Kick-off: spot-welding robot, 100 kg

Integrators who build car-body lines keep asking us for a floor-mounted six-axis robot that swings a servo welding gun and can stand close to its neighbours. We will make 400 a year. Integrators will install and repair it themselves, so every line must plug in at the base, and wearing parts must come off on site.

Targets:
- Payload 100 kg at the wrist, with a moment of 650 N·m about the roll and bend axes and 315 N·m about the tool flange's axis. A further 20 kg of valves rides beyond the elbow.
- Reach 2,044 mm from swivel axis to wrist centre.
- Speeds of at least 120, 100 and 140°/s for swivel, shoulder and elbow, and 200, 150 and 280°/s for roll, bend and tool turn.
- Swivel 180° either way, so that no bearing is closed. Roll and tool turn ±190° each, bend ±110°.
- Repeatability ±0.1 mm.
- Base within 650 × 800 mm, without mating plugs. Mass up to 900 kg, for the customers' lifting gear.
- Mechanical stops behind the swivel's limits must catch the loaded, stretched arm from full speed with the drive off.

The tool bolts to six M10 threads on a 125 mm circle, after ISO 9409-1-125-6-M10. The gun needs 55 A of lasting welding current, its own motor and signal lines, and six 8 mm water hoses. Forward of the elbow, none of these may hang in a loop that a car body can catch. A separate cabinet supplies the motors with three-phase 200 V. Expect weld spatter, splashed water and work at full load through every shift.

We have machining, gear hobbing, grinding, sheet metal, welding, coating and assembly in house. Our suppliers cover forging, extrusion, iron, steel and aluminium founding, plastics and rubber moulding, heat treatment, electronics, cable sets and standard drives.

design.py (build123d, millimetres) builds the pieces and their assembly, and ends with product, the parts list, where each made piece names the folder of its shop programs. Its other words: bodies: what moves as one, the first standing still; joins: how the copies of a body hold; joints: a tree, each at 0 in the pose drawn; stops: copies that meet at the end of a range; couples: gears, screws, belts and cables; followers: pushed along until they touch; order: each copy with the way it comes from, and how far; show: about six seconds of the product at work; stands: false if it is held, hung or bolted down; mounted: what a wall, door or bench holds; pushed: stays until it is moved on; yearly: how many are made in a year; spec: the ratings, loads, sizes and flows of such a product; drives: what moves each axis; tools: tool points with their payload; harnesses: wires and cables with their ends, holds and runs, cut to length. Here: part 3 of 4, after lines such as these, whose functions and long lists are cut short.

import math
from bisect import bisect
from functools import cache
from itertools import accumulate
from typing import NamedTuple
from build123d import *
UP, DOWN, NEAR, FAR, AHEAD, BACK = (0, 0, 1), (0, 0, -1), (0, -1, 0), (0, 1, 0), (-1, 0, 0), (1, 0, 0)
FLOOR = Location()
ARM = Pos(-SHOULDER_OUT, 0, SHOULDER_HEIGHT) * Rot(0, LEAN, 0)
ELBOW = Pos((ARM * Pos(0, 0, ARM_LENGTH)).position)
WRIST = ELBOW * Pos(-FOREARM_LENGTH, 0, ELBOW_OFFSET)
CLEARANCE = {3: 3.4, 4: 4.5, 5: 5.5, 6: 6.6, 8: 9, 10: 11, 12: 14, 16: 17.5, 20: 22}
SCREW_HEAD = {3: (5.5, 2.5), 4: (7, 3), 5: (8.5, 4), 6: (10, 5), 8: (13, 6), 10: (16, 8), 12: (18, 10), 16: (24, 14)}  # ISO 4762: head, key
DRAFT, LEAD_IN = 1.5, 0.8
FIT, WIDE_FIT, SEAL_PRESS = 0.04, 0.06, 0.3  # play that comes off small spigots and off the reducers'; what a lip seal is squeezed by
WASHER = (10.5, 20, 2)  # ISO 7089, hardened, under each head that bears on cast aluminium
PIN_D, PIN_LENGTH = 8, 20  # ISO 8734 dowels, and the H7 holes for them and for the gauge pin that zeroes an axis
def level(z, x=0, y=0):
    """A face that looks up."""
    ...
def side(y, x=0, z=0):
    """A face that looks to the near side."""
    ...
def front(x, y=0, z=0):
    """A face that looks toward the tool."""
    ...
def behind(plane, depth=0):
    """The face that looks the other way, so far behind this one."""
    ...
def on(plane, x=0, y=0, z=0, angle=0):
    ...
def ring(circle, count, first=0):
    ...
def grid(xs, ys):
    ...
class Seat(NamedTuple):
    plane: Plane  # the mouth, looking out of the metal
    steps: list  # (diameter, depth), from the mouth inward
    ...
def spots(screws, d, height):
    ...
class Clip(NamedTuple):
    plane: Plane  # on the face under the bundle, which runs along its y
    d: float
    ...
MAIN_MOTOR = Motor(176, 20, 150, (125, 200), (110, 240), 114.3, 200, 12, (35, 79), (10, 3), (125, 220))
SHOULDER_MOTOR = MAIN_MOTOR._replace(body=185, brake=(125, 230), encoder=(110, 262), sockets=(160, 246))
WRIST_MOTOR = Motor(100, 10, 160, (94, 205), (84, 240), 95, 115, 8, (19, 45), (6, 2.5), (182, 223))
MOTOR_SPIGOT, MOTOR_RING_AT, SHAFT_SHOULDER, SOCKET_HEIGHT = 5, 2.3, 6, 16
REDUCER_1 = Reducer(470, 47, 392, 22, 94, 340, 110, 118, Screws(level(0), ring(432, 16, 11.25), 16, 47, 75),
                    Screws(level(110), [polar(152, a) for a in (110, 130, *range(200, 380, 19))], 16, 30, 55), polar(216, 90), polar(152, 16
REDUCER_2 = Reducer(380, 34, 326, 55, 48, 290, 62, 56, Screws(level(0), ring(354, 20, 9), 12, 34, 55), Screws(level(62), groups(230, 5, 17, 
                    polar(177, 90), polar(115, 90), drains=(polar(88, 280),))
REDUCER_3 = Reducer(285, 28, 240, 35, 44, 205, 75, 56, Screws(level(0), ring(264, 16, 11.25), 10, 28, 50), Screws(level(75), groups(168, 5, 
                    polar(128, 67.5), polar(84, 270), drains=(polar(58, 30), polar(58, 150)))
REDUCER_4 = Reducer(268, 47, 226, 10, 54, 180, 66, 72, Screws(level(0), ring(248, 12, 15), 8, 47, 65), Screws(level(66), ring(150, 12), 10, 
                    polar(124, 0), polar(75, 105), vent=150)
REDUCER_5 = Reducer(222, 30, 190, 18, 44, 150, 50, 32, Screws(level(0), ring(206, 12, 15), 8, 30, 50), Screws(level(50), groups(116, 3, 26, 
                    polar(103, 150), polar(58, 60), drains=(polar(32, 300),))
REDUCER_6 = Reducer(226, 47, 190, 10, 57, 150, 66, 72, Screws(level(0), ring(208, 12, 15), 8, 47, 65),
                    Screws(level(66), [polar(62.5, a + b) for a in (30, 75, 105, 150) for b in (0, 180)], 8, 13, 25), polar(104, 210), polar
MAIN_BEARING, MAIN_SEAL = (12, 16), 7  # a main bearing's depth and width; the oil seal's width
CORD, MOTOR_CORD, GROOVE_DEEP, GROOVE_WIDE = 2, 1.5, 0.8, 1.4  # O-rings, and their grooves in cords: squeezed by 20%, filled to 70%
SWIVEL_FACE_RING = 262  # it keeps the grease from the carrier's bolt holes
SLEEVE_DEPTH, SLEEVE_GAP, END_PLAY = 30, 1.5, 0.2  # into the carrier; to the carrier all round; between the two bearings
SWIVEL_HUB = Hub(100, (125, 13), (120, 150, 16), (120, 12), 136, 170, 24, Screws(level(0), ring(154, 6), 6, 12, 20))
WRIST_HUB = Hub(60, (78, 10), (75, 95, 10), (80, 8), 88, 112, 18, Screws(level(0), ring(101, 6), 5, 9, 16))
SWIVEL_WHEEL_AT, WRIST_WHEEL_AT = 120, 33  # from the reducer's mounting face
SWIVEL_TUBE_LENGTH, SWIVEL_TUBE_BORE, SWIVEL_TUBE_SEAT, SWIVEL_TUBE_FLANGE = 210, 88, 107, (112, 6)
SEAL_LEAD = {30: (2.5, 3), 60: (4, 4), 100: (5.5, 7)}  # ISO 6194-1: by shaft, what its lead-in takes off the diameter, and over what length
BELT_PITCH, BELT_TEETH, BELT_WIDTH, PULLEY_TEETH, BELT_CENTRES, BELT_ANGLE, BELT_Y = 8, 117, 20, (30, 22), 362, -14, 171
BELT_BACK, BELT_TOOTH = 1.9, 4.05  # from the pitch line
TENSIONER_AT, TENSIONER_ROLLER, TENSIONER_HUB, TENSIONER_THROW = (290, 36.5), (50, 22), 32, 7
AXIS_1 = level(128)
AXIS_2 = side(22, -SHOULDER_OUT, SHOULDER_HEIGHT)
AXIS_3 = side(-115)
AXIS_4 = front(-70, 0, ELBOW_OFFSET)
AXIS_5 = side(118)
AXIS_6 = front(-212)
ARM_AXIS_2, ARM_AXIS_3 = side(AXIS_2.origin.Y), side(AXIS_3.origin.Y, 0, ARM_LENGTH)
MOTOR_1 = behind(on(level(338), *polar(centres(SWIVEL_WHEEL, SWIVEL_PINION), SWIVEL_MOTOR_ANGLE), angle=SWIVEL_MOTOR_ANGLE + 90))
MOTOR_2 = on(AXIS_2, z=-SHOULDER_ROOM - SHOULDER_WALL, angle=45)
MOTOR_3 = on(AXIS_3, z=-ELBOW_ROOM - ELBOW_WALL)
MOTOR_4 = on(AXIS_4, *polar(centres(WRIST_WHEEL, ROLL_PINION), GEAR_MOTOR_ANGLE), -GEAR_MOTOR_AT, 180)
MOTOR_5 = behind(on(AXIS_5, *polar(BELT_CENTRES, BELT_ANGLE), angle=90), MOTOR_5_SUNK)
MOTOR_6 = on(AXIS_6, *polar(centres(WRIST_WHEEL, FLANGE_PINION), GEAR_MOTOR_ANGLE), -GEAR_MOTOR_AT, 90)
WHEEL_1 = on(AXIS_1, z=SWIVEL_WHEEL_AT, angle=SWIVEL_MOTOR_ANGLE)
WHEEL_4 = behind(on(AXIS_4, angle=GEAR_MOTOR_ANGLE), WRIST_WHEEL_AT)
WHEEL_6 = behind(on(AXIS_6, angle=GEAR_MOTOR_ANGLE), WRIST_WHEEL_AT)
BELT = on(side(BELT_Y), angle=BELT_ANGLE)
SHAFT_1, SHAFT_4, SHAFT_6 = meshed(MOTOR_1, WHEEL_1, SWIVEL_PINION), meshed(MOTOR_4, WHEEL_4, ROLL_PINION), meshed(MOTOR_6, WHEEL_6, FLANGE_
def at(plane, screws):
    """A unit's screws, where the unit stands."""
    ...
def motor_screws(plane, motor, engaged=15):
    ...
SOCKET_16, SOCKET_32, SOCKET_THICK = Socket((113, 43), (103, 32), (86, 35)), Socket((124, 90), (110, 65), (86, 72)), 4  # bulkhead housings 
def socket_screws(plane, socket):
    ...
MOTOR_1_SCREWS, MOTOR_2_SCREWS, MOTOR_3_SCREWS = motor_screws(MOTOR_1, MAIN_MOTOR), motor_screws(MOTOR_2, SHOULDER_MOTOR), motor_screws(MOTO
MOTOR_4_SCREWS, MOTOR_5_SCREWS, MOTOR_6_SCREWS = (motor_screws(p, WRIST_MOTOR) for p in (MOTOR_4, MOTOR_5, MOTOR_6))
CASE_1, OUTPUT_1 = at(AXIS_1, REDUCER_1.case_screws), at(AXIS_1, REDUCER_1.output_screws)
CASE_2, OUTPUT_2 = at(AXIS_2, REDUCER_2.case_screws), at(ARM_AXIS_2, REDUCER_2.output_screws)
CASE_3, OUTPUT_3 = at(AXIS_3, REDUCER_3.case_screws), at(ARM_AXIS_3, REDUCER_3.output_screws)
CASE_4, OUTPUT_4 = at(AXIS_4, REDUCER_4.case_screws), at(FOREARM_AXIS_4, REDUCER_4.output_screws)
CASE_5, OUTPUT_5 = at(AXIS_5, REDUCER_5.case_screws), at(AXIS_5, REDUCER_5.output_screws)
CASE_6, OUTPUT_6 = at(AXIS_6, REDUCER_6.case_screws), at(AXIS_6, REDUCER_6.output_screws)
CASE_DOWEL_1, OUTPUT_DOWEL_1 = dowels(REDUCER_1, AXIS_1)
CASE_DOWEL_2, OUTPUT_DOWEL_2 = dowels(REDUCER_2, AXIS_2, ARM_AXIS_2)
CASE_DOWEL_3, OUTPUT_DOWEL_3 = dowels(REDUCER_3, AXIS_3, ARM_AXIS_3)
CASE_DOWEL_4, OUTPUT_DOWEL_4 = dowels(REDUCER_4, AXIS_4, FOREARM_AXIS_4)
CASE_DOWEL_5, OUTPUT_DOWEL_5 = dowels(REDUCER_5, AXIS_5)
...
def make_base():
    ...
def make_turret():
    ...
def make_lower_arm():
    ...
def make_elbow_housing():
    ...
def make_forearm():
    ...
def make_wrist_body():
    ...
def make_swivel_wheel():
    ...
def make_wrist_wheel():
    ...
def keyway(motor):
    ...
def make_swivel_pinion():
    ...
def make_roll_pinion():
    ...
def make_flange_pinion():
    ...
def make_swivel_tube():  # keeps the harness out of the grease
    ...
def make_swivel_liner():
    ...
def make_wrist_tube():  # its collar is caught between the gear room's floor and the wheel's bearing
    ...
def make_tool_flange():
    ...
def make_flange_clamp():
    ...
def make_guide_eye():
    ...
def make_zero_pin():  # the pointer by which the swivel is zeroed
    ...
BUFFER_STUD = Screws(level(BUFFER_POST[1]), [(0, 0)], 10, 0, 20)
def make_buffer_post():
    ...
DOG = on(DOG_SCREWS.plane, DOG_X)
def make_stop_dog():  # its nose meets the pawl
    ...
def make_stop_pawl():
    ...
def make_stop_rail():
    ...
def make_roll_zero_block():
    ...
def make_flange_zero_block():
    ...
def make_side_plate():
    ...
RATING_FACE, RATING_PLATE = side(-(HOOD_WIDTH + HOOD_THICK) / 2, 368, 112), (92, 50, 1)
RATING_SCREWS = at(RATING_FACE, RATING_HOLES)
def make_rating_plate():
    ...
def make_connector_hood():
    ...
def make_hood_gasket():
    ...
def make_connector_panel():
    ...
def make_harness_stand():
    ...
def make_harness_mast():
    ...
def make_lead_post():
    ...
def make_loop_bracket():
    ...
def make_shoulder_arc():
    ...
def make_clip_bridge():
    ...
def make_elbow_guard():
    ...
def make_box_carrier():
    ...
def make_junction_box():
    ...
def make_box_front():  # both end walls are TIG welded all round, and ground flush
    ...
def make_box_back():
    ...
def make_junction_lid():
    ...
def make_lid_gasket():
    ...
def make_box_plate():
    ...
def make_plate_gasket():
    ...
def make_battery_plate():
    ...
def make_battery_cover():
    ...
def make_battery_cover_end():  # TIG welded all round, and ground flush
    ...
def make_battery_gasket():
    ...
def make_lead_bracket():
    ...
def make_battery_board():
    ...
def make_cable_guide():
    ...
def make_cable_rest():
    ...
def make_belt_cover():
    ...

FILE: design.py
def make_motor_guard():
    y, (x0, x1, top, reach), (x, z, length, width) = WRIST_PAD_Y - MOTOR_GUARD_THICK / 2, MOTOR_GUARD_BRIDGE, MOTOR_GUARD_SLOT
    with BuildPart() as guard:
        extrude(outline(MOTOR_GUARD_OUTLINE, MOTOR_GUARD, 4), MOTOR_GUARD_THICK)
        fold_x([(y, -40), (y, top), (reach, top)], MOTOR_GUARD_THICK, x0, x1, PLATE_BEND)
        extrude(square(length, width, on(MOTOR_GUARD, x, z), 3), MOTOR_GUARD_THICK, mode=Mode.SUBTRACT)
        clear(MOTOR_GUARD_SCREWS)
        tap_sheet(MOTOR_GUARD_THICK, GUARD_CLIP.screws)
    return guard.part


# ---------------------------------------------------------------- bought units
def motor_sockets(motor):
    """The mouths of the power and the encoder socket."""
    power = motor.square if motor.sockets[0] < motor.body else motor.brake[0]
    return [Vector(width / 2 + SOCKET_HEIGHT, 0, -z) for width, z in zip((power, motor.encoder[0]), motor.sockets)]


def round_socket(mouth, d):
    plane = Plane(mouth, z_dir=(1, 0, 0))
    extrude(square(d + 4, d + 4, plane.offset(-SOCKET_HEIGHT - 3), 3), 6)
    add(rods(plane, [(0, 0)], d, -SOCKET_HEIGHT, 0))


def rotor_profile(motor, play=0):
    """Shaft, bearing journals, magnet drum, brake disc and code disc."""
    d, drum, brake, code = motor.shaft[0] + 5, motor.square / 2, (motor.body + motor.brake[1]) / 2, motor.brake[1] + 14
    p, w = play, 2 * play
    return [(0, SHAFT_SHOULDER), (d + w, SHAFT_SHOULDER), (d + w, p - 30), (drum + w, p - 30), (drum + w, 24 - motor.body - p), (d + w, 24 - motor.body - p),
            (d + w, 4 - brake + p), (drum + 16 + w, 4 - brake + p), (drum + 16 + w, -4 - brake - p), (12 + w, -4 - brake - p), (12 + w, p - code), (44 + w, p - code),
            (44 + w, -code - 2 - p), (0, -code - 2 - p)]


def make_motor_stator(motor):
    corner, groove = motor.circle / 2 * math.sqrt(0.5) - motor.screw, GROOVE_WIDE * MOTOR_CORD
    with BuildPart() as stator:
        extrude(square(motor.square, motor.square, radius=motor.square / 12), -motor.body)
        for angle in range(0, 360, 90):  # flutes for the key
            extrude(panel(corner, motor.square, corner, motor.square, on(level(-motor.flange), angle=angle), motor.screw), -motor.body, mode=Mode.SUBTRACT)
        turn([(0, 0), (motor.spigot - FIT, 0), (motor.spigot - FIT, MOTOR_SPIGOT - 1), (motor.spigot - 2, MOTOR_SPIGOT), (0, MOTOR_SPIGOT)])
        turn(sleeve(motor.spigot - 2 * GROOVE_DEEP * MOTOR_CORD, motor.spigot, -groove / 2, groove / 2), level(MOTOR_RING_AT), Mode.SUBTRACT)
        turn(rotor_profile(motor, 0.05), mode=Mode.SUBTRACT)
        clear(motor_screws(level(0), motor))
        if motor.sockets[0] < motor.body:
            round_socket(motor_sockets(motor)[0], 40)
    return stator.part


def make_motor_brake(motor):
    with BuildPart() as brake:
        turn(sleeve(0, motor.brake[0], -motor.brake[1], -motor.body, 1))
        turn(rotor_profile(motor, 0.3), mode=Mode.SUBTRACT)
        if motor.sockets[0] > motor.body:
            round_socket(motor_sockets(motor)[0], 23)
    return brake.part


def make_motor_encoder(motor):
    with BuildPart() as encoder:
        turn(sleeve(0, motor.encoder[0], -motor.encoder[1], -motor.brake[1], 2))
        turn(sleeve(0, motor.encoder[0] - 16, 12 - motor.encoder[1], -motor.brake[1]), mode=Mode.SUBTRACT)
        round_socket(motor_sockets(motor)[1], 12)
    return encoder.part


def keyed_shaft(motor):
    (d, length), (width, height) = motor.shaft, motor.key
    turn([(0, 0), (d - FIT / 2, 0), (d - FIT / 2, length - 1), (d - 2, length), (0, length)])
    extrude(panel(0, d / 2 + height, FIT / 2 - width / 2, width / 2 - FIT / 2, level(SHAFT_SHOULDER + 4)), length - SHAFT_SHOULDER - 7)
    tap(WRIST_END if motor is WRIST_MOTOR else MAIN_END)


def keyed_bore(motor):
    holes(level(0), [(0, 0)], motor.shaft[0], 0, motor.shaft[1] + 1)
    extrude(panel(0, keyway(motor), -motor.key[0] / 2, motor.key[0] / 2), motor.shaft[1] + 1, mode=Mode.SUBTRACT)


def make_motor_rotor(motor):
    with BuildPart() as rotor:
        turn(rotor_profile(motor))
        keyed_shaft(motor)
    return rotor.part


def bearing_places(reducer):
    return -reducer.spigot, reducer.nose - MAIN_SEAL - MAIN_BEARING[1]


def make_reducer_case(reducer, *tapped):
    back, forward = bearing_places(reducer)
    spigot, seat, groove = reducer.body - WIDE_FIT, reducer.carrier + MAIN_BEARING[0], reducer.body - 2 * GROOVE_DEEP * CORD
    with BuildPart() as case:
        turn([(seat, back), (spigot - 2, back), (spigot, back + 1), (spigot, -6.4), (groove, -6.4), (groove, -3.6), (spigot, -3.6), (spigot, 0), (reducer.d - 2, 0), (reducer.d, 1),
              (reducer.d, reducer.flange - 1), (reducer.d - 2, reducer.flange), (reducer.body, reducer.flange), (reducer.body, reducer.nose - 1), (reducer.body - 2, reducer.nose),
              (seat, reducer.nose), (seat, forward), (seat - 8, forward), (seat - 8, back + MAIN_BEARING[1]), (seat, back + MAIN_BEARING[1])])
        clear(reducer.case_screws)
        holes(level(0), [reducer.case_dowel], PIN_D, 0, reducer.flange)
        port(*vents(reducer))
        tap(*tapped)
    return case.part


def make_reducer_bearing(reducer):
    with BuildPart() as bearing:
        turn(sleeve(reducer.carrier - MAIN_BEARING[0], reducer.carrier + MAIN_BEARING[0], 0, MAIN_BEARING[1], 0.6))
    return bearing.part


def input_mouth(reducer, hub):
    """The face of a hollow reducer's carrier at which its input goes in."""
    return level(reducer.height) if hub is SWIVEL_HUB else behind(level(-reducer.spigot))


def make_reducer_carrier(reducer, hub=None, face_rings=()):
    back, forward = bearing_places(reducer)
    journal, d, shoulder, out = reducer.carrier - MAIN_BEARING[0] - 0.1, reducer.carrier - WIDE_FIT, forward + MAIN_BEARING[1] + 0.05, reducer.output_screws
    inner, outer = back + MAIN_BEARING[1] + 0.05, forward - 0.05
    with BuildPart() as carrier:
        turn([(reducer.bore, back), (journal, back), (journal, inner), (d + 3, inner), (d + 3, outer), (journal, outer), (journal, shoulder), (d, shoulder),
              (d, reducer.height - 1), (d - 2, reducer.height), *([(reducer.bore, reducer.height)] if hub else [(0, reducer.height), (0, INPUT_END + 0.2), (reducer.bore, INPUT_END + 0.2)])])
        for middle in face_rings:
            turn(sleeve(middle - GROOVE_WIDE * CORD, middle + GROOVE_WIDE * CORD, -GROOVE_DEEP * CORD, 0), level(reducer.height), Mode.SUBTRACT)
        if hub:
            inside, outside, width = hub.pilot_bearing
            bore(Seat(input_mouth(reducer, hub), [(outside, width), (outside - 6, width + SLEEVE_GAP), (inside + 2 * SLEEVE_GAP, SLEEVE_DEPTH + SLEEVE_GAP)]))
        if hub is WRIST_HUB:
            holes(level(reducer.height), [(0, 0)], hub.seal[0], -hub.seal[1] - 3, 0)
        tap(out)
        holes(out.plane, [reducer.output_dowel], PIN_D, -PIN_LENGTH / 2, 0)
        port(*drains(reducer))
    return carrier.part


def make_input_gear(axis, motor):
    """The sun gear that comes with a shoulder or elbow reducer, bored for the motor's shaft."""
    end, d = INPUT_END + (axis.origin - motor.origin).length, REDUCER_2.bore - 0.2
    with BuildPart() as gear:
        turn(sleeve(CLEARANCE[MAIN_END.size], d, SHAFT_SHOULDER, end, 1))
        keyed_bore(MAIN_MOTOR)
        spot(spots(MAIN_END, 15, end))
    return gear.part


def make_input_shaft():
    tip, step = -INPUT_5_OUT - INPUT_END, INPUT_SHOULDER - BEND_BEARING[2] - FIT
    pilot, d, journal, (less, lead) = PILOT_BEARING[0] - FIT / 2, BEND_SEAL[0], BEND_BEARING[0] - FIT / 2, SEAL_LEAD[BEND_SEAL[0]]
    with BuildPart() as shaft:
        turn([(0, tip), (pilot, tip), (pilot, tip + PILOT_BEARING[2]), (d, tip + PILOT_BEARING[2]), (d, step - lead), (d - less, step), (journal, step),
              (journal, INPUT_SHOULDER - 0.5), (journal - 1, INPUT_SHOULDER + FIT), (0, INPUT_SHOULDER + FIT)])
        keyed_shaft(WRIST_MOTOR)
    return shaft.part


def make_centre_gear(hub, gap):
    """The input sleeve of a hollow reducer; gap: from the gear wheel to the carrier."""
    inside, d, shoulder, seat, tip = hub.tube + 6, hub.pilot_bearing[0] - FIT / 2, hub.pilot_bearing[0] + 7, hub.bearing[0] - FIT / 2, -gap - SLEEVE_DEPTH
    with BuildPart() as gear:
        turn([(inside, tip), (d - 2, tip), (d, tip + 1), (d, -gap), (shoulder, -gap), (shoulder, SLEEVE_GAP - gap), (hub.flange, SLEEVE_GAP - gap),
              (hub.flange, 0), (hub.pilot - FIT, 0), (hub.pilot - FIT, hub.width - 0.8), (hub.pilot - 1.6, hub.width),
              (seat, hub.width), (seat, hub.width - hub.bearing[1]), (seat - 6, hub.width - hub.bearing[1]), (seat - 6, 0), (inside, 0)])
        tap(hub.screws)
    return gear.part


def make_ring(inside, outside, width):
    with BuildPart() as part:
        turn(sleeve(inside, outside, 0, width, min(0.3, width / 5)))
    return part.part


def make_seal(inside, outside, width):  # ISO 6194 lip seal
    middle, inside, outside = (inside + outside) / 2, inside - SEAL_PRESS, outside + SEAL_PRESS
    with BuildPart() as seal:
        turn([(inside + 3, 0), (outside - 1, 0), (outside, 0.8), (outside, width), (outside - 3, width), (outside - 3, 2), (middle - 1, 2), (middle - 2, width - 1), (inside + 2, width - 1), (inside, 0.7 * width)])
    return seal.part


def make_o_ring(middle, cord=CORD):
    with BuildPart() as part:
        Torus(middle / 2, cord / 2)
    return part.part


def make_screw(size, length):  # ISO 4762
    head, key = SCREW_HEAD[size]
    with BuildPart() as screw:
        turn([(0, -length), (size - 1.2, -length), (size, 0.6 - length), (size, 0), (head, 0), (head, 0.9 * size), (head - 0.2 * size, size), (0, size)])
        extrude(outline(ring(key / math.cos(math.pi / 6), 6), level(size)), -0.55 * size, mode=Mode.SUBTRACT)
    return screw.part


def make_dowel():
    with BuildPart() as dowel:
        turn(sleeve(0, PIN_D + 0.01, -PIN_LENGTH / 2, PIN_LENGTH / 2, LEAD_IN))
    return dowel.part


def make_water_union():
    inside, outside = UNION_ENDS
    with BuildPart() as union:
        turn(sleeve(0, UNION_THREAD[0], inside, outside, LEAD_IN))
        extrude(outline(ring(UNION_HEX / math.cos(math.pi / 6), 6)), UNION_NUT)
        holes(level(0), [(0, 0)], HOSE_D[1], inside, outside)
        for end in (behind(level(inside)), level(outside)):
            holes(end, [(0, 0)], HOSE_D[0], -UNION_GRIP, 0)
    return union.part


def make_union_nut():
    with BuildPart() as nut:
        extrude(outline(ring(UNION_HEX / math.cos(math.pi / 6), 6)), -UNION_NUT)
        holes(level(0), [(0, 0)], UNION_THREAD[0], -UNION_NUT, 0)
    return nut.part


def make_earth_stud():  # M6 both ends; the ring lug lies between collar and serrated flange nut
    d, nut = EARTH_HOLE.size, EARTH_COLLAR + 1
    with BuildPart() as stud:
        turn(sleeve(0, d, -EARTH_HOLE.length, nut + 9, 0.6))
        turn(sleeve(0, 13, nut, nut + 1))
        for z in (0, nut + 1):
            extrude(outline(ring(11.5, 6), level(z)), EARTH_COLLAR)
    return stud.part


def make_cleat():
    step = DOME_TOP + SWIVEL_TUBE_FLANGE[1] + LINER_FLANGE - CLEAT_SCREWS.plane.origin.Z
    with BuildPart() as cleat:
        turn(sleeve(CLEARANCE[CLEAT_SCREWS.size], 11, 0, step))
        turn(sleeve(CLEARANCE[CLEAT_SCREWS.size], 20, step, CLEAT_SCREWS.grip, 0.3))
    return cleat.part


def make_clinch_nut():
    with BuildPart() as nut:
        turn(sleeve(4, CLINCH_NUT[0], -CLINCH_NUT[1], 0))
        turn(sleeve(4, CLINCH_HOLE + FIT, 0, CLINCH_SHANK))
    return nut.part


def make_grease_plug():  # DIN 906
    with BuildPart() as plug:
        turn(sleeve(0, PLUG_D, -PLUG_LENGTH, 0, 0.6))
        extrude(outline(ring(5.8, 6)), -4, mode=Mode.SUBTRACT)
    return plug.part


def make_clip(d):
    with BuildPart() as clip:
        add(rods(side(0, 0, d / 2 + CLIP_BAND), [(0, 0)], d + 2 * CLIP_BAND - 0.2, -CLIP_WIDTH / 2, CLIP_WIDTH / 2))
        extrude(panel(0, d / 2 + CLIP_REACH + 8, 1 - CLIP_WIDTH / 2, CLIP_WIDTH / 2 - 1, radius=3), CLIP_BAND)
        holes(side(0, 0, d / 2 + CLIP_BAND), [(0, 0)], d + 0.1, -CLIP_WIDTH, CLIP_WIDTH)
        clear(Clip(level(0), d).screws)
    return clip.part


def collared_bush(bundle, d, length, collar):
    """A slit rubber bush from z = 0, with a collar on each side of what squeezes it."""
    wide, high = collar
    with BuildPart() as bush:
        turn(sleeve(bundle - INSERT_SQUEEZE, wide, -high, length + high, 0.5))
        turn(sleeve(d + 2 * SEAL_PRESS, wide + 1, 0, length), mode=Mode.SUBTRACT)
    return bush.part


def make_clip_insert(bundle):
    return collared_bush(bundle, SLEEVE_D, CLIP_WIDTH, INSERT_COLLAR)


def make_flange_bush():
    return collared_bush(TOOL_D, CLAMP_BORE, CLAMP_THICK, BUSH_COLLAR)


def make_box_grommet():
    with BuildPart() as grommet:
        turn(sleeve(WELD_D, GROMMET_HOLE + GROMMET_PRESS, -SHEET, 0))
        turn(sleeve(WELD_D, GROMMET_HOLE + 1.5 * GROMMET_WALL, -SHEET - GROMMET_WALL, -SHEET))  # the bead that springs out behind the sheet
        turn(sleeve(WELD_D, GROMMET_HOLE + 4 * GROMMET_WALL, 0, GROMMET_WALL))
    return grommet.part


def make_battery_gland():
    d, start, end, tip = GLAND_CAP
    with BuildPart() as gland:
        extrude(outline(ring(GLAND_NUT[0] / math.cos(math.pi / 6), 6)), GLAND_NUT[1])
        turn([(0, -GLAND_HOLE.length), (GLAND_HOLE.size, -GLAND_HOLE.length), (GLAND_HOLE.size, start), (d, start), (d, end), (GLAND_HOLE.size, tip), (0, tip)])
        holes(level(0), [(0, 0)], GLAND_BORE, -GLAND_HOLE.length, tip)
    return gland.part


def make_buffer(d, length):
    with BuildPart() as buffer:
        turn([(0, -BUFFER_STUD.length), (BUFFER_STUD.size, -BUFFER_STUD.length), (BUFFER_STUD.size, 0), (d, 0), (d, 8), (0.76 * d, length - 4), (0.6 * d, length), (0, length)])
    return buffer.part


def make_swivel_buffer():  # a steel tube that folds, between a studded foot and a polyurethane cap
    d, length = SWIVEL_BUFFER
    with BuildPart() as buffer:
        turn([(0, -BUFFER_STUD.length), (BUFFER_STUD.size, -BUFFER_STUD.length), (BUFFER_STUD.size, 0), (d, 0), (d, length - 3), (d - 6, length), (0, length)])
        holes(level(0), [(0, 0)], d - 2 * SWIVEL_BUFFER_WALL, 4, length - 8)
        holes(level(0), [(0, 0)], 3, -BUFFER_STUD.length, 4)
    return buffer.part


SOCKET_BACK, COUPLING_SIZE = 12, (30, 88, 56)


def make_socket(size):
    length, width = size.cut
    with BuildPart() as socket:
        extrude(square(*size.flange, radius=4), SOCKET_THICK)
        extrude(square(length + 7, width + 5, radius=5), 28)
        extrude(square(length - 1, width - 1, radius=3), -SOCKET_BACK)
        extrude(square(length - 1, width - 3, level(28), 3), -16, mode=Mode.SUBTRACT)
        clear(socket_screws(level(0), size))
    return socket.part


def make_coupling():
    with BuildPart() as coupling:
        extrude(square(*COUPLING_SIZE[:2], radius=3), COUPLING_SIZE[2])
        extrude(square(20, SOCKET_16.flange[0], radius=4), SOCKET_THICK)
        clear(COUPLING_HOLES)
    return coupling.part


def pitch_radius(count):
    return count * BELT_PITCH / (2 * math.pi)


def make_pulley(count, shaft, start):
    d, middle = 2 * (pitch_radius(count) - BELT_TOOTH) - 0.1, BELT_Y - shaft.origin.Y
    low, high = middle - BELT_WIDTH / 2 - 1, middle + BELT_WIDTH / 2 + 1
    with BuildPart() as pulley:
        turn([(0, start), (28, start), (28, low - 1.5), (d + 14, low - 1.5), (d + 14, low), (d, low), (d, high), (d + 14, high), (d + 14, high + 1.5), (0, high + 1.5)])
        keyed_bore(WRIST_MOTOR)
        holes(WRIST_END.plane, [(0, 0)], WRIST_PLATE + 1, 1, 30)
    return pulley.part


TENSIONER_RISE = BELT_Y - TENSIONER.origin.Y - TENSIONER_ROLLER[1] / 2


def make_tensioner_hub():
    d, top = TENSIONER_HUB - FIT, TENSIONER_RISE + TENSIONER_ROLLER[1]
    with BuildPart() as hub:
        turn(sleeve(0, d, 0, top + 1))
        for z in (TENSIONER_RISE - 1, top + FIT):  # the collars that locate the roller
            turn(sleeve(0, d + 4, z, z + 1 - FIT))
        clear(within(TENSIONER, TENSIONER_SCREW))
        spot(spots(within(TENSIONER, TENSIONER_SCREW), 14, top))
        extrude(outline(ring(7, 6), level(top + 1, -TENSIONER_THROW)), -7, mode=Mode.SUBTRACT)
    return hub.part

def make_belt():
    wheels = [(x, 0, pitch_radius(count)) for x, count in zip((0, BELT_CENTRES), PULLEY_TEETH)] + [(*TENSIONER_AT, -TENSIONER_ROLLER[0] / 2 - BELT_BACK)]
    with BuildPart() as belt:
        extrude(wrapped(wheels, inset=-BELT_BACK), BELT_WIDTH / 2, both=True)
        extrude(wrapped(wheels, inset=BELT_TOOTH), BELT_WIDTH / 2, both=True, mode=Mode.SUBTRACT)
    return belt.part


# ---------------------------------------------------------------- fastenings: (frame, screws) by what they hold
CLIPS = {"base": (FLOOR, BASE_CLIPS), "stand": (FLOOR, [STAND_CLIP]), "mast": (FLOOR, MAST_CLIPS), "post": (FLOOR, [POST_CLIP]), "loop": (FLOOR, LOOP_CLIPS),
         "lower bridge": (ARM, ARM_CLIPS[:2]), "upper bridge": (ARM, ARM_CLIPS[2:]), "carrier": (ELBOW, CARRIER_CLIPS), "arch": (ELBOW, [ARCH_CLIP]), "leads": (ELBOW, LEAD_CLIPS),
         "guide": (WRIST, GUIDE_CLIPS), "guard": (WRIST, [GUARD_CLIP])}
CLIP_OF = {f"{name} clip {k}": (frame, clip) for name, (frame, clips) in CLIPS.items() for k, clip in enumerate(clips)}
FASTENINGS = {
    "case 1": (FLOOR, CASE_1), "wheel 1": (FLOOR, WHEEL_1_SCREWS), "output 1": (FLOOR, OUTPUT_1), "end 1": (FLOOR, END_1), "motor 1": (FLOOR, MOTOR_1_SCREWS),
    "near plate": (FLOOR, SIDE_SCREWS[0]), "far plate": (FLOOR, SIDE_SCREWS[1]), "hood": (FLOOR, HOOD_SCREWS), "rating": (FLOOR, RATING_SCREWS), "panel": (FLOOR, PANEL_SCREWS),
    **{f"socket {k}": (FLOOR, s) for k, s in enumerate(BASE_SOCKET_SCREWS)},
    "cleat": (FLOOR, CLEAT_SCREWS), "dog": (FLOOR, DOG_SCREWS), "rail": (FLOOR, RAIL_SCREWS), "stand": (FLOOR, STAND_SCREWS), "mast": (FLOOR, MAST_SCREWS), "loop": (FLOOR, LOOP_SCREWS),
    "case 2": (FLOOR, CASE_2), "end 2": (FLOOR, at(MOTOR_2, MAIN_END)), "motor 2": (FLOOR, MOTOR_2_SCREWS), "output 2": (ARM, OUTPUT_2), "arc": (ARM, ARC_SCREWS),
    "lower bridge": (ARM, BRIDGE_SCREWS[0]), "upper bridge": (ARM, BRIDGE_SCREWS[1]), "output 3": (ARM, OUTPUT_3),
    "case 3": (ELBOW, CASE_3), "end 3": (ELBOW, at(MOTOR_3, MAIN_END)), "motor 3": (ELBOW, MOTOR_3_SCREWS), "guard 0": (ELBOW, GUARD_SCREWS[0]), "guard 1": (ELBOW, GUARD_SCREWS[1]),
    "case 4": (ELBOW, CASE_4), "wheel 4": (ELBOW, WHEEL_4_SCREWS), "end 4": (ELBOW, END_4), "motor 4": (ELBOW, MOTOR_4_SCREWS), "output 4": (WRIST, OUTPUT_4),
    "carrier": (ELBOW, CARRIER_SCREWS), "box": (ELBOW, BOX_SCREWS), "coupling 1": (ELBOW, COUPLING_SCREWS[0]), "coupling 2": (ELBOW, COUPLING_SCREWS[1]),
    "lid": (ELBOW, LID_SCREWS), "box plate": (ELBOW, BOX_PLATE_SCREWS),
    "battery plate": (ELBOW, BATTERY_PLATE_SCREWS), "board": (ELBOW, BOARD_SCREWS), "battery cover": (ELBOW, BATTERY_COVER_SCREWS),
    "case 5": (WRIST, CASE_5), "motor 5": (WRIST, MOTOR_5_SCREWS), "end 5": (WRIST, END_5), "input 5": (WRIST, END_INPUT_5), "cover": (WRIST, COVER_SCREWS),
    "tensioner": (WRIST, TENSIONER_SCREW), "guide": (WRIST, GUIDE_SCREWS), "rest": (WRIST, REST_SCREWS), "output 5": (WRIST, OUTPUT_5),
    "case 6": (WRIST, CASE_6), "wheel 6": (WRIST, WHEEL_6_SCREWS), "end 6": (WRIST, END_6), "motor 6": (WRIST, MOTOR_6_SCREWS), "output 6": (WRIST, OUTPUT_6),
    "motor guard": (WRIST, MOTOR_GUARD_SCREWS), "roll block": (WRIST, ROLL_BLOCK), "flange block": (WRIST, at(AXIS_6, FLANGE_BLOCK)),
    "post": (FLOOR, POST_SCREWS), "leads": (ELBOW, LEAD_SCREWS), "eye": (WRIST, GUIDE_EYE_SCREWS), "clamp": (WRIST, CLAMP_SCREWS),
    **{f"pinch {k}": (WRIST, at(half, CLAMP_PINCH)) for k, half in enumerate(CLAMP_HALVES, 1)},
    **{key: (frame, clip.screws) for key, (frame, clip) in CLIP_OF.items()},
}


def numbered(rows):
    """(key, piece, place) with the piece's name turned into its copy's."""
    return [(key, f"{piece}-{sum(row[1] == piece for row in rows[:k + 1])}", place) for k, (key, piece, place) in enumerate(rows)]


SCREW_COPIES = numbered([(key, f"Screw M{s.size}x{s.length}", frame * on(s.plane, x, y, s.grip + s.washer).location) for key, (frame, s) in FASTENINGS.items() for x, y in s.points])
WASHER_COPIES = numbered([(key, "Washer" if s.washer == WASHER[2] else "Contact washer", frame * on(s.plane, x, y, s.grip).location)
                          for key, (frame, s) in FASTENINGS.items() if s.washer for x, y in s.points])
SPACER_COPIES = numbered([(key, "Gasket spacer", ELBOW * on(FASTENINGS[key][1].plane, x, y).location) for key in ("lid", "box plate", "battery cover") for x, y in FASTENINGS[key][1].points])
DOWELS = {"case 1": CASE_DOWEL_1, "output 1": OUTPUT_DOWEL_1, "case 2": CASE_DOWEL_2, "output 2": OUTPUT_DOWEL_2, "case 3": CASE_DOWEL_3, "output 3": OUTPUT_DOWEL_3,
          "case 4": CASE_DOWEL_4, "output 4": OUTPUT_DOWEL_4, "case 5": CASE_DOWEL_5, "output 5": OUTPUT_DOWEL_5, "case 6": CASE_DOWEL_6, "output 6": OUTPUT_DOWEL_6}
DOWEL_COPIES = numbered([(key, "Dowel", FASTENINGS[key][0] * behind(hole.plane).location) for key, hole in DOWELS.items()])
CLIP_COPIES = numbered([(key, f"Clip {clip.d}", frame * clip.plane.location) for key, (frame, clip) in CLIP_OF.items()])
INSERT_COPIES = numbered([(key, f"Clip insert {clip.insert}", frame * clip.eye.offset(-CLIP_WIDTH / 2).location) for key, (frame, clip) in CLIP_OF.items() if clip.insert])
NUT_COPIES = numbered([(key, "Clinch nut", ELBOW * on(FASTENINGS[key][1].plane, x, y, -SHEET).location) for key in ("lid", "box plate") for x, y in FASTENINGS[key][1].points])
FRAMES = {1: FLOOR, 2: FLOOR, 3: ELBOW, 4: ELBOW, 5: WRIST, 6: WRIST}


def named(copies, key):
    return [name for k, name, _ in copies if k == key]


def copies_of(piece, name, copies):
    return [place * piece for _, copy, place in copies if copy.startswith(f"{name}-")]


def screws_of(size, length):
    return copies_of(make_screw(size, length), f"Screw M{size}x{length}", SCREW_COPIES)


def clips_of(d):
    return copies_of(make_clip(d), f"Clip {d}", CLIP_COPIES)


def inserts_of(bundle):
    return copies_of(make_clip_insert(bundle), f"Clip insert {bundle}", INSERT_COPIES)


def places(planes, first=1):
    return {axis: FRAMES[axis] * plane.location for axis, plane in enumerate(planes, first)}


CASES = places([AXIS_1, AXIS_2, AXIS_3, AXIS_4, AXIS_5, AXIS_6])
MOTORS = places([MOTOR_1, MOTOR_2, MOTOR_3, MOTOR_4, MOTOR_5, MOTOR_6])
SHAFTS = places([SHAFT_1, MOTOR_2, MOTOR_3, SHAFT_4, MOTOR_5, SHAFT_6])
WHEELS = {1: FLOOR * WHEEL_1.location, 4: ELBOW * WHEEL_4.location, 6: WRIST * WHEEL_6.location}
REDUCERS = dict(enumerate([REDUCER_1, REDUCER_2, REDUCER_3, REDUCER_4, REDUCER_5, REDUCER_6], 1))
CARRIERS = CASES | {2: ARM * ARM_AXIS_2.location, 3: ARM * ARM_AXIS_3.location}
MAIN_AXES, SHOULDER_AXES, WRIST_AXES = (1, 3), (2,), (4, 5, 6)
MOTOR_OF = {axis: (kind, number, size) for kind, axes, size in (("Main", MAIN_AXES, MAIN_MOTOR), ("Shoulder", SHOULDER_AXES, SHOULDER_MOTOR), ("Wrist", WRIST_AXES, WRIST_MOTOR))
            for number, axis in enumerate(axes, 1)}
PLUG_COPIES = numbered([(f"fill {axis}", "Grease plug", FRAMES[axis] * hole.plane.location) for axis, hole in FILL_PORTS.items()] + [("drain 1", "Grease plug", SWIVEL_DRAIN.plane.location)]
                       + [(f"drain {axis}", "Grease plug", CARRIERS[axis] * hole.plane.location) for axis, unit in REDUCERS.items() for hole in drains(unit) + vents(unit)])


def each(piece, where, axes, z=0):
    return [where[axis] * Pos(0, 0, z) * piece for axis in axes]


def main_bearings(axis):
    bearing = make_reducer_bearing(REDUCERS[axis])
    return [CASES[axis] * Pos(0, 0, z) * bearing for z in bearing_places(REDUCERS[axis])]


def pilot_bearing(axis, hub):
    return CASES[axis] * behind(input_mouth(REDUCERS[axis], hub)).location * make_ring(*hub.pilot_bearing)


def face_ring(axis, middle):
    return CASES[axis] * Pos(0, 0, REDUCERS[axis].height - GROOVE_DEEP * CORD / 2) * make_o_ring(middle)


def main_seal(axis):
    reducer = REDUCERS[axis]
    return CASES[axis] * behind(level(reducer.nose)).location * make_seal(reducer.carrier, reducer.carrier + MAIN_BEARING[0], MAIN_SEAL)


if __name__ == "__main__":
    assembly = Compound(children=[
        FLOOR * make_base(),  # Base-1
        FLOOR * make_turret(),  # Turret-1
        ARM * make_lower_arm(),  # Lower arm-1
        ELBOW * make_elbow_housing(),  # Elbow housing-1
        WRIST * make_forearm(),  # Forearm-1
        WRIST * make_wrist_body(),  # Wrist body-1
        WRIST * OUTPUT_6.plane.location * make_tool_flange(),  # Tool flange-1
        *[face.location * make_side_plate() for face in SIDE_FACES],  # Side plate
        FLOOR * make_connector_hood(),  # Connector hood-1
        RATING_FACE.location * make_rating_plate(),  # Rating plate-1
        FLOOR * make_connector_panel(),  # Connector panel-1
        BULKHEAD_BACK.location * make_hood_gasket(),  # Hood gasket-1
        BASE_SOCKETS[0][0].location * make_socket(SOCKET_32),  # Power socket-1
        *[plane.location * make_socket(SOCKET_16) for plane, _ in BASE_SOCKETS[1:]],  # Base socket
        *[plane.location * make_water_union() for plane in UNIONS],  # Water union
        *[plane.offset(-PANEL_THICK).location * make_union_nut() for plane in UNIONS],  # Union nut
        *[place * make_earth_stud() for place in (EARTH_HOLE.plane.location, ELBOW * BOX_EARTH.plane.offset(SHEET).location)],  # Earth stud
        RAIL.location * make_stop_rail(),  # Stop rail-1
        RAIL.offset(RAIL_FLOOR).location * make_stop_pawl(),  # Stop pawl-1
        *[hole.plane.location * make_swivel_buffer() for hole in ABUTMENT_HOLES],  # Swivel buffer
        DOG.location * make_stop_dog(),  # Stop dog-1
        ZERO_PIN_HOLE.plane.location * make_zero_pin(),  # Zero pin-1
        level(DOME_TOP).location * make_swivel_tube(),  # Swivel tube-1
        level(DOME_TOP + SWIVEL_TUBE_FLANGE[1]).location * make_swivel_liner(),  # Swivel liner-1
        *[on(CLEAT_SCREWS.plane, x, y).location * make_cleat() for x, y in CLEAT_SCREWS.points],  # Tube cleat
        FLOOR * make_harness_stand(),  # Harness stand-1
        FLOOR * make_harness_mast(),  # Harness mast-1
        FLOOR * make_lead_post(),  # Lead post-1
        FLOOR * make_loop_bracket(),  # Loop bracket-1
        ARM * ARC_SCREWS.plane.location * make_shoulder_arc(),  # Shoulder arc-1
        *[ARM * plane.location * make_clip_bridge() for plane in BRIDGES],  # Clip bridge
        *[ARM * hole.plane.location * make_buffer(*SHOULDER_BUFFER) for hole in STRIKER_HOLES],  # Shoulder buffer
        ELBOW * make_elbow_guard(),  # Elbow guard-1
        ELBOW * BUFFER_FACE.location * make_buffer_post(),  # Buffer post-1
        ELBOW * BUFFER_FACE.offset(BUFFER_POST[1]).location * make_buffer(*BUFFER),  # Buffer-1
        ELBOW * BOX.location * make_box_carrier(),  # Box carrier-1
        ELBOW * BOX.location * make_junction_box(),  # Junction box-1
        ELBOW * BOX.location * front(BOX_FROM, 0, BOX_HEIGHT / 2).location * make_box_front(),  # Box front-1
        ELBOW * BOX.location * INLET.location * make_box_back(),  # Box back-1
        *[place * make_clinch_nut() for _, _, place in NUT_COPIES],  # Clinch nut
        ELBOW * LID_SCREWS.plane.location * make_lid_gasket(),  # Lid gasket-1
        ELBOW * LID_SCREWS.plane.offset(FOAM_GAP).location * make_junction_lid(),  # Junction lid-1
        ELBOW * BOX_SIDE.location * make_plate_gasket(),  # Plate gasket-1
        ELBOW * BOX_SIDE.offset(FOAM_GAP).location * make_box_plate(),  # Box plate-1
        *[place * make_ring(*FOAM_SPACER, FOAM_GAP) for _, _, place in SPACER_COPIES],  # Gasket spacer
        *[ELBOW * BOX.location * plane.location * make_box_grommet() for plane in (INLET, OUTLET)],  # Box grommet
        ELBOW * GLAND_HOLE.plane.location * make_battery_gland(),  # Battery gland-1
        *[ELBOW * plane.location * make_coupling() for plane in COUPLINGS],  # Coupling
        ELBOW * BATTERY_FACE.location * make_battery_plate(),  # Battery plate-1
        ELBOW * BATTERY_FACE.location * make_battery_gasket(),  # Battery gasket-1
        ELBOW * BATTERY_FACE.offset(FOAM_GAP).location * make_battery_cover(),  # Battery cover-1
        *[ELBOW * BATTERY_FACE.location * place * make_battery_cover_end() for place in BATTERY_ENDS],  # Battery cover end
        ELBOW * make_lead_bracket(),  # Lead bracket-1
        ELBOW * BOARD.location * make_battery_board(),  # Battery board-1
        *[ELBOW * on(BOARD_SCREWS.plane, x, y).location * make_ring(3.2, 6, BOARD_STANDOFF) for x, y in BOARD_HOLES],  # Board spacer
        WRIST * make_cable_guide(),  # Cable guide-1
        WRIST * GUIDE_EYE_SCREWS.plane.location * make_guide_eye(),  # Guide eye-1
        WRIST * make_cable_rest(),  # Cable rest-1
        WRIST * make_belt_cover(),  # Belt cover-1
        WRIST * make_motor_guard(),  # Motor guard-1
        WRIST * ROLL_FLAT.location * make_roll_zero_block(),  # Roll zero block-1
        CASES[6] * FLANGE_BLOCK.plane.location * make_flange_zero_block(),  # Flange zero block-1
        WRIST * CLAMP_HALVES[0].location * make_flange_bush(),  # Flange bush-1
        *[WRIST * half.location * make_flange_clamp() for half in CLAMP_HALVES],  # Flange clamp
        *each(make_motor_stator(MAIN_MOTOR), MOTORS, MAIN_AXES),  # Main motor stator
        *each(make_motor_brake(MAIN_MOTOR), MOTORS, MAIN_AXES),  # Main motor brake
        *each(make_motor_encoder(MAIN_MOTOR), MOTORS, MAIN_AXES),  # Main motor encoder
        *each(make_motor_rotor(MAIN_MOTOR), SHAFTS, MAIN_AXES),  # Main motor rotor
        MOTORS[2] * make_motor_stator(SHOULDER_MOTOR),  # Shoulder motor stator-1
        MOTORS[2] * make_motor_brake(SHOULDER_MOTOR),  # Shoulder motor brake-1
        MOTORS[2] * make_motor_encoder(SHOULDER_MOTOR),  # Shoulder motor encoder-1
        SHAFTS[2] * make_motor_rotor(SHOULDER_MOTOR),  # Shoulder motor rotor-1
        *each(make_motor_stator(WRIST_MOTOR), MOTORS, WRIST_AXES),  # Wrist motor stator
        *each(make_motor_brake(WRIST_MOTOR), MOTORS, WRIST_AXES),  # Wrist motor brake
        *each(make_motor_encoder(WRIST_MOTOR), MOTORS, WRIST_AXES),  # Wrist motor encoder
        *each(make_motor_rotor(WRIST_MOTOR), SHAFTS, WRIST_AXES),  # Wrist motor rotor
        *each(make_o_ring(MAIN_MOTOR.spigot - GROOVE_DEEP * MOTOR_CORD, MOTOR_CORD), MOTORS, MAIN_AXES, MOTOR_RING_AT),  # Main motor O-ring
        *each(make_o_ring(SHOULDER_MOTOR.spigot - GROOVE_DEEP * MOTOR_CORD, MOTOR_CORD), MOTORS, SHOULDER_AXES, MOTOR_RING_AT),  # Shoulder motor O-ring
        *each(make_o_ring(WRIST_MOTOR.spigot - GROOVE_DEEP * MOTOR_CORD, MOTOR_CORD), MOTORS, WRIST_AXES, MOTOR_RING_AT),  # Wrist motor O-ring
        CASES[1] * make_reducer_case(REDUCER_1),  # Reducer 1 case-1
        CASES[1] * make_reducer_carrier(REDUCER_1, SWIVEL_HUB, [SWIVEL_FACE_RING]),  # Reducer 1 carrier-1
        *main_bearings(1),  # Reducer 1 bearing
        main_seal(1),  # Reducer 1 seal-1
        CASES[1] * Pos(0, 0, -5) * make_o_ring(REDUCER_1.body - GROOVE_DEEP * CORD),  # Reducer 1 O-ring-1
        CASES[2] * make_reducer_case(REDUCER_2),  # Reducer 2 case-1
        CARRIERS[2] * make_reducer_carrier(REDUCER_2),  # Reducer 2 carrier-1
        *main_bearings(2),  # Reducer 2 bearing
        main_seal(2),  # Reducer 2 seal-1
        CASES[2] * Pos(0, 0, -5) * make_o_ring(REDUCER_2.body - GROOVE_DEEP * CORD),  # Reducer 2 O-ring-1
        CASES[3] * make_reducer_case(REDUCER_3),  # Reducer 3 case-1
        CARRIERS[3] * make_reducer_carrier(REDUCER_3),  # Reducer 3 carrier-1
        *main_bearings(3),  # Reducer 3 bearing
        main_seal(3),  # Reducer 3 seal-1
        CASES[3] * Pos(0, 0, -5) * make_o_ring(REDUCER_3.body - GROOVE_DEEP * CORD),  # Reducer 3 O-ring-1
        CASES[4] * make_reducer_case(REDUCER_4),  # Reducer 4 case-1
        CASES[4] * make_reducer_carrier(REDUCER_4, WRIST_HUB),  # Reducer 4 carrier-1
        *main_bearings(4),  # Reducer 4 bearing
        main_seal(4),  # Reducer 4 seal-1
        CASES[4] * Pos(0, 0, -5) * make_o_ring(REDUCER_4.body - GROOVE_DEEP * CORD),  # Reducer 4 O-ring-1
        CASES[5] * make_reducer_case(REDUCER_5),  # Reducer 5 case-1
        CASES[5] * make_reducer_carrier(REDUCER_5),  # Reducer 5 carrier-1
        *main_bearings(5),  # Reducer 5 bearing
        main_seal(5),  # Reducer 5 seal-1
        CASES[5] * Pos(0, 0, -5) * make_o_ring(REDUCER_5.body - GROOVE_DEEP * CORD),  # Reducer 5 O-ring-1
        CASES[6] * make_reducer_case(REDUCER_6, FLANGE_BLOCK),  # Reducer 6 case-1
        CASES[6] * make_reducer_carrier(REDUCER_6, WRIST_HUB),  # Reducer 6 carrier-1
        *main_bearings(6),  # Reducer 6 bearing
        main_seal(6),  # Reducer 6 seal-1
        CASES[6] * Pos(0, 0, -5) * make_o_ring(REDUCER_6.body - GROOVE_DEEP * CORD),  # Reducer 6 O-ring-1
        face_ring(1, SWIVEL_FACE_RING),  # Swivel face O-ring-1
        WHEELS[1] * make_centre_gear(SWIVEL_HUB, SWIVEL_WHEEL_AT - REDUCER_1.height),  # Reducer 1 input-1
        SHAFTS[2] * make_input_gear(AXIS_2, MOTOR_2),  # Reducer 2 input-1
        SHAFTS[3] * make_input_gear(AXIS_3, MOTOR_3),  # Reducer 3 input-1
        WHEELS[4] * make_centre_gear(WRIST_HUB, WRIST_WHEEL_AT - REDUCER_4.spigot),  # Reducer 4 input-1
        WRIST * INPUT_5.location * make_input_shaft(),  # Reducer 5 input-1
        WHEELS[6] * make_centre_gear(WRIST_HUB, WRIST_WHEEL_AT - REDUCER_6.spigot),  # Reducer 6 input-1
        WHEELS[1] * make_swivel_wheel(),  # Swivel wheel-1
        *each(make_wrist_wheel(), WHEELS, (4, 6)),  # Wrist wheel
        SHAFTS[1] * make_swivel_pinion(),  # Swivel pinion-1
        SHAFTS[4] * make_roll_pinion(),  # Roll pinion-1
        SHAFTS[6] * make_flange_pinion(),  # Flange pinion-1

        *each(make_wrist_tube(), CASES, (4, 6)),  # Wrist tube
        *each(make_ring(SWIVEL_HUB.tube, *SWIVEL_HUB.bearing), WHEELS, (1,), SWIVEL_HUB.width - SWIVEL_HUB.bearing[1]),  # Swivel wheel bearing
        *each(make_ring(WRIST_HUB.tube, *WRIST_HUB.bearing), WHEELS, (4, 6), WRIST_HUB.width - WRIST_HUB.bearing[1]),  # Wrist wheel bearing
        *each(make_seal(SWIVEL_HUB.tube, *SWIVEL_HUB.seal), CASES, (1,), -BASE_SEAT.steps[1][1]),  # Swivel tube seal
        *[CASES[axis] * behind(level(REDUCER_4.height - 3)).location * make_seal(WRIST_HUB.tube, *WRIST_HUB.seal) for axis in (4, 6)],  # Wrist tube seal
        *each(make_seal(*BEND_SEAL), CASES, (5,), -BEND_SEAT.steps[1][1]),  # Bend input seal
        *each(make_ring(*BEND_BEARING), CASES, (5,), -BEND_SEAT.steps[2][1]),  # Bend input bearing
        *each(make_ring(*PILOT_BEARING), CASES, (5,), INPUT_END + 0.2 - PILOT_BEARING[2]),  # Reducer 5 pilot bearing
        pilot_bearing(1, SWIVEL_HUB),  # Reducer 1 pilot bearing-1
        pilot_bearing(4, WRIST_HUB),  # Reducer 4 pilot bearing-1
        pilot_bearing(6, WRIST_HUB),  # Reducer 6 pilot bearing-1
        *each(make_ring(8.4, MAIN_PLATE, PLATE_THICK), SHAFTS, (1,), MAIN_MOTOR.shaft[1] + 1),  # Main end washer
        *each(make_ring(6.4, WRIST_PLATE, PLATE_THICK), SHAFTS, WRIST_AXES, WRIST_MOTOR.shaft[1] + 1),  # Wrist end washer
        WRIST * END_INPUT_5.plane.offset(1).location * make_ring(6.4, WRIST_PLATE, PLATE_THICK),  # Wrist end washer-4
        WRIST * INPUT_5.location * make_pulley(PULLEY_TEETH[0], INPUT_5, INPUT_SHOULDER + FIT),  # Bend pulley-1
        SHAFTS[5] * make_pulley(PULLEY_TEETH[1], MOTOR_5, SHAFT_SHOULDER),  # Motor pulley-1
        WRIST * BELT.location * make_belt(),  # Belt-1
        WRIST * TENSIONER.location * make_tensioner_hub(),  # Tensioner hub-1
        WRIST * TENSIONER.offset(TENSIONER_RISE).location * make_ring(TENSIONER_HUB, *TENSIONER_ROLLER),  # Tensioner roller-1
        *[place * make_grease_plug() for _, _, place in PLUG_COPIES],  # Grease plug
        *[place * make_dowel() for _, _, place in DOWEL_COPIES],  # Dowel
        *copies_of(make_ring(*WASHER), "Washer", WASHER_COPIES),  # Washer
        *copies_of(make_ring(*CONTACT_WASHER), "Contact washer", WASHER_COPIES),  # Contact washer
        *clips_of(LEAD_D),  # Clip 9
        *clips_of(BRANCH_D),  # Clip 13
        *clips_of(FEED_D),  # Clip 15
        *clips_of(WELD_D),  # Clip 17
        *clips_of(LIMB_D),  # Clip 20
        *clips_of(TRUNK_D),  # Clip 28
        *clips_of(TOOL_D),  # Clip 29
        *clips_of(SLEEVE_D),  # Clip 47
        *inserts_of(LIMB_D),  # Clip insert 20
        *inserts_of(TRUNK_D),  # Clip insert 28
        *inserts_of(TOOL_D),  # Clip insert 29
        *screws_of(3, 5),  # Screw M3x5
        *screws_of(3, 14),  # Screw M3x14
        *screws_of(4, 8),  # Screw M4x8
        *screws_of(4, 10),  # Screw M4x10
        *screws_of(4, 12),  # Screw M4x12
        *screws_of(4, 16),  # Screw M4x16
        *screws_of(5, 8),  # Screw M5x8
        *screws_of(5, 10),  # Screw M5x10
        *screws_of(5, 12),  # Screw M5x12
        *screws_of(5, 16),  # Screw M5x16
        *screws_of(5, 20),  # Screw M5x20
        *screws_of(5, 30),  # Screw M5x30
        *screws_of(5, 45),  # Screw M5x45
        *screws_of(6, 8),  # Screw M6x8
        *screws_of(6, 10),  # Screw M6x10
        *screws_of(6, 12),  # Screw M6x12
        *screws_of(6, 16),  # Screw M6x16
        *screws_of(6, 20),  # Screw M6x20
        *screws_of(8, 20),  # Screw M8x20
        *screws_of(8, 25),  # Screw M8x25
        *screws_of(8, 30),  # Screw M8x30
        *screws_of(8, 50),  # Screw M8x50
        *screws_of(8, 65),  # Screw M8x65
        *screws_of(10, 45),  # Screw M10x45
        *screws_of(10, 50),  # Screw M10x50
        *screws_of(12, 35),  # Screw M12x35
        *screws_of(12, 40),  # Screw M12x40
        *screws_of(12, 45),  # Screw M12x45
        *screws_of(12, 55),  # Screw M12x55
        *screws_of(16, 35),  # Screw M16x35
        *screws_of(16, 50),  # Screw M16x50
        *screws_of(16, 55),  # Screw M16x55
        *screws_of(16, 75),  # Screw M16x75
    ])


# ---------------------------------------------------------------- wiring
# The controller's cabinet is left out; its cables end at the three sockets on the base. From it come:
#   200 V three-phase from one amplifier for each motor, lasting at the full load: 42 A on axis 2 (16 mm2), 32 A on axis 1 and 26 A on axis 3 (10 mm2), up to 12.5 A on axes 4 to 6 (2.5 mm2);
#   128 A, 93 A and 38 A for tenths of a second while speeding up; each with its earth, and with the amplifier's overload trip, set to the lasting current, as its fuse;
#   24 V, 1 A from one brake output for each motor; the stop circuit drops amplifiers and brakes together;
#   5 V, 0.1 A and a serial pair for each encoder, in a screened cable;
#   welding current (55 A lasting) and the gun's motor and encoder lines, which pass the coupling in the earthed junction box and go on into the gun through the flange's bush.
# The gun's cooling water has three hoses out and three back, 8 litres a minute for 1 bar; they have unions of their own, and pass no plug and no box.
# No line of the gun is thicker than 8 mm, so that all bear 250 degrees of twist a metre.
# Motors 5 and 6 have a harness of their own behind the coupling under the box. Two 3.6 V lithium cells on the battery board keep the six encoders counting while the cabinet is off.
def spot_on(frame, *point):
    return tuple((frame * Pos(*point)).position)


def held(key):
    frame, clip = CLIP_OF[key]
    return passing(named(INSERT_COPIES if clip.insert else CLIP_COPIES, key)[0], frame * clip.eye.location, 0)


def breakout(frame, point, along):
    return {"at": spot_on(frame, *point), "along": tuple(Vector(along).normalized())}


def passing(name, place, z):
    return {"by": name, "at": spot_on(place, 0, 0, z), "along": tuple(Plane(place).z_dir)}


def motor_plugs(axis, way=None):
    kind, number, size = MOTOR_OF[axis]
    plane, parts = Plane(MOTORS[axis]), ("brake" if axis in WRIST_AXES else "stator", "encoder")
    return {f"{end} {axis}": {"on": f"{kind} motor {part}-{number}", "by": by, "at": spot_on(MOTORS[axis], *mouth), "out": tuple(plane.x_dir), "row": tuple(plane.x_dir.cross(Vector(way or plane.z_dir))),
                              "keyed": f"coding {axis}"} | ({"exit": way} if way else {})
            for end, part, by, mouth in zip(("motor", "encoder"), parts, ("M23 6" if axis in WRIST_AXES else "M40 6", "M12 8"), motor_sockets(size))}


def block_plug(name, plane, amps, coding, way=None):
    return {"on": name, "by": "heavy-duty", "at": tuple(plane.origin), "out": tuple(plane.z_dir), "row": tuple(plane.x_dir), "amps": amps, "keyed": coding} | ({"exit": way} if way else {})


def base_plug(name, number, amps, coding, way):
    return block_plug(name, behind(BASE_SOCKETS[number][0], SOCKET_BACK), amps, coding, way)


def coupling_plug(number, hand, amps, coding):
    face = Plane((hand * COUPLING_SIZE[0] / 2, 0, BOX_HEIGHT / 2 - SHEET), NEAR, (hand, 0, 0))
    return block_plug(f"Coupling-{number}", Plane(ELBOW * COUPLINGS[number - 1].location * face.location), amps, coding) | IN_PLACE


def earth_lug(name, place, out):
    return {"on": name, "by": "ring M6", "at": spot_on(place, 0, 0, EARTH_COLLAR), "out": out, "row": tuple(Plane(place).z_dir)}


def run(cover, *via):
    return {"via": list(via), "cover": cover}


def cuffed(harness):
    """Each thick sleeve ends in a cuff short of its two clamps, so that these grip the wires themselves."""
    for via in [r["via"] for r in harness["runs"] if isinstance(r, dict) and r["cover"].endswith(THICK_SLEEVE)]:
        for end, point, place in ((0, via[2], "after"), (-1, via[-2], "before")):
            clamp, cuff = via[end], f"cuff {place} {via[end]}"
            middle, along = (Vector(harness["holds"][clamp][word]) for word in ("at", "along"))
            harness["holds"][cuff] = breakout(FLOOR, middle + along * math.copysign(CUFF, along.dot(Vector(point) - middle)), along)
            harness["runs"].append([clamp, CUFF, cuff])
            via[end], via[1] = cuff, via[1] - CUFF
    return harness


class Modules(NamedTuple):
    amps: float
    mm2: float
    terminal: str
    slots: tuple
    contacts: list


# The power socket's two frames hold four modules each; every kind of module is an end of its own, with its own rating
MODULE_SLOTS = grid((-22.05, -7.35, 7.35, 22.05), (18, -18))
POWER_MODULES = {"power 70 A": Modules(70, 22, "screw", (0, 2), grid((0,), (-8, 8))), "power 40 A": Modules(40, 10, "screw", (1, 3, 5), grid((0,), (-10, 0, 10))),
                 "power 16 A": Modules(16, 2.5, "spring", (4, 6), grid((-3, 3), (-12, -4, 4, 12))), "power 10 A": Modules(10, 1.5, "spring", (7,), grid((-4.5, 0, 4.5), (-12, -4, 4, 12)))}
FRAME_EARTH = (-36, 18)  # the frame's own terminal
FEEDS = {  # wire, lasting amps, module, first of four contacts
    1: ("10 mm2", 32, "power 40 A", 1), 2: ("16 mm2", 42, "power 70 A", 1), 3: ("10 mm2", 26, "power 40 A", 5),
    4: ("2.5 mm2", 12.5, "power 16 A", 1), 5: ("2.5 mm2", 12.5, "power 16 A", 5), 6: ("2.5 mm2", 12.5, "power 16 A", 9),
}


def power_end(modules, **more):
    back = BASE_SOCKETS[0][0].offset(-SOCKET_BACK)
    points = dict(enumerate((Vector(MODULE_SLOTS[slot]) + Vector(contact) for slot in modules.slots for contact in modules.contacts), 1)) | more
    pins = {str(name): back.from_local_coords(Vector(point)) for name, point in points.items()}
    return {"on": "Power socket-1", "by": modules.terminal, "at": tuple(sum(pins.values(), Vector()) / len(pins)), "out": AHEAD,
            "pins": {name: tuple(point) for name, point in pins.items()}, "amps": modules.amps, "mm2": modules.mm2}


def motor_contacts(plug, axis):
    """U, V, earth, the brake's two and W; the earth is on the third, leading contact of a motor's plug."""
    if plug != "power":
        return [f"{plug}.{k + 6 * (axis - 5) * (plug == 'wrist plug')}" for k in range(1, 7)]
    _, _, module, start = FEEDS[axis]
    u, v, w, earth = (f"{module}.{start + k}" for k in range(4))
    return [u, v, earth, f"power 10 A.{2 * axis - 1}", f"power 10 A.{2 * axis}", w]


def motor_wires(axis, start, end=None):
    """From the power socket or a block plug, to the motor or to another block plug."""
    size, amps, _, _ = FEEDS[axis]
    cores = [("U", size, "red", amps), ("V", size, "white", amps), ("PE", size, "green-yellow", 0), ("BK+", "0.5 mm2", "yellow", 1), ("BK-", "0.5 mm2", "blue", 1), ("W", size, "black", amps)]
    return [[f"J{axis} {net}", a, b, f"{mm2} {colour} PTFE flex 600 V", load]
            for (net, mm2, colour, load), a, b in zip(cores, motor_contacts(start, axis), motor_contacts(end or f"motor {axis}", axis))]


def encoder_contact(plug, axis, k):
    """Contact k of an encoder, on one of the plugs along its way."""
    return k + {"signal": 4 * (axis - 1), "battery": 2 * (axis - 3), "wrist plug": 6 * (axis - 3)}.get(plug, 0)


def battery_wires(axis, *plugs):
    return [[net, *(f"{plug}.{encoder_contact(plug, axis, k)}" for plug in plugs), f"0.14 mm2 {colour} flex", 0.00006] for k, (net, colour) in enumerate((("VBAT", "orange"), ("GND", "grey")), 5)]


def encoder_cable(axis, *plugs):
    cores = [("5V", "red"), ("0V", "black"), ("SD+", "blue"), ("SD-", "violet")]
    return {"kind": "4x0.14 screened twisted-pair robot cable", "d": 4.6, "from": plugs[0], "to": plugs[1],
            "cores": [[f"J{axis} {net}", *(str(encoder_contact(plug, axis, k)) for plug in plugs), colour, 0.1] for k, (net, colour) in enumerate(cores, 1)]}


def weld_wires(a, b):
    return [[net, f"{a}.{k}", f"{b}.{k}", f"16 mm2 {colour} PTFE flex 600 V", amps] for k, (net, colour, amps) in enumerate((("WELD U", "red", 55), ("WELD V", "black", 55), ("WELD PE", "green-yellow", 0)), 1)]


def gun_cables(a, b):
    return [{"kind": "4x1 screened robot cable", "d": 7.5, "from": a, "to": b, "amps": 6}, {"kind": "8x0.25 screened robot cable", "d": 6.8, "from": a, "to": b, "amps": 0.5}]


THICK_SLEEVE, CUFF = "sleeve 46", 14
SPATTER_SLEEVE, IN_PLACE, IN_BOX = f"white {THICK_SLEEVE}", {"fitted_in_place": True}, ELBOW * BOX.location
WATER = {f"water {k}": {"on": f"Water union-{k}", "by": "fitting", "at": tuple(plane.offset(UNION_ENDS[0] + UNION_GRIP).origin), "out": AHEAD} for k, plane in enumerate(UNIONS, 1)}
# The box's bond is crimped with the incoming earth into one 25 mm2 twin shoe; its stud bites into a bare patch of the box, and is screwed into the carrier
BOX_BOND = ["WELD PE", "box in.3", "earth.1", "6 mm2 green-yellow flex 600 V"]
HARNESSES = [
    {"name": "Motors", "after": "Base socket-2",
     "ends": {**{name: power_end(modules) for name, modules in POWER_MODULES.items()}, "power 70 A": power_end(POWER_MODULES["power 70 A"], PE=FRAME_EARTH),
              "signal": base_plug("Base socket-1", 1, 10, "coding pins B", NEAR),
              "earth": earth_lug("Earth stud-1", EARTH_HOLE.plane.location, NEAR), "battery": {"board": "Battery board-1", "ref": "J1"} | IN_PLACE,
              "wrist plug": coupling_plug(2, -1, 16, "coding pins F"), **motor_plugs(1, UP), **motor_plugs(2), **motor_plugs(3), **motor_plugs(4)},
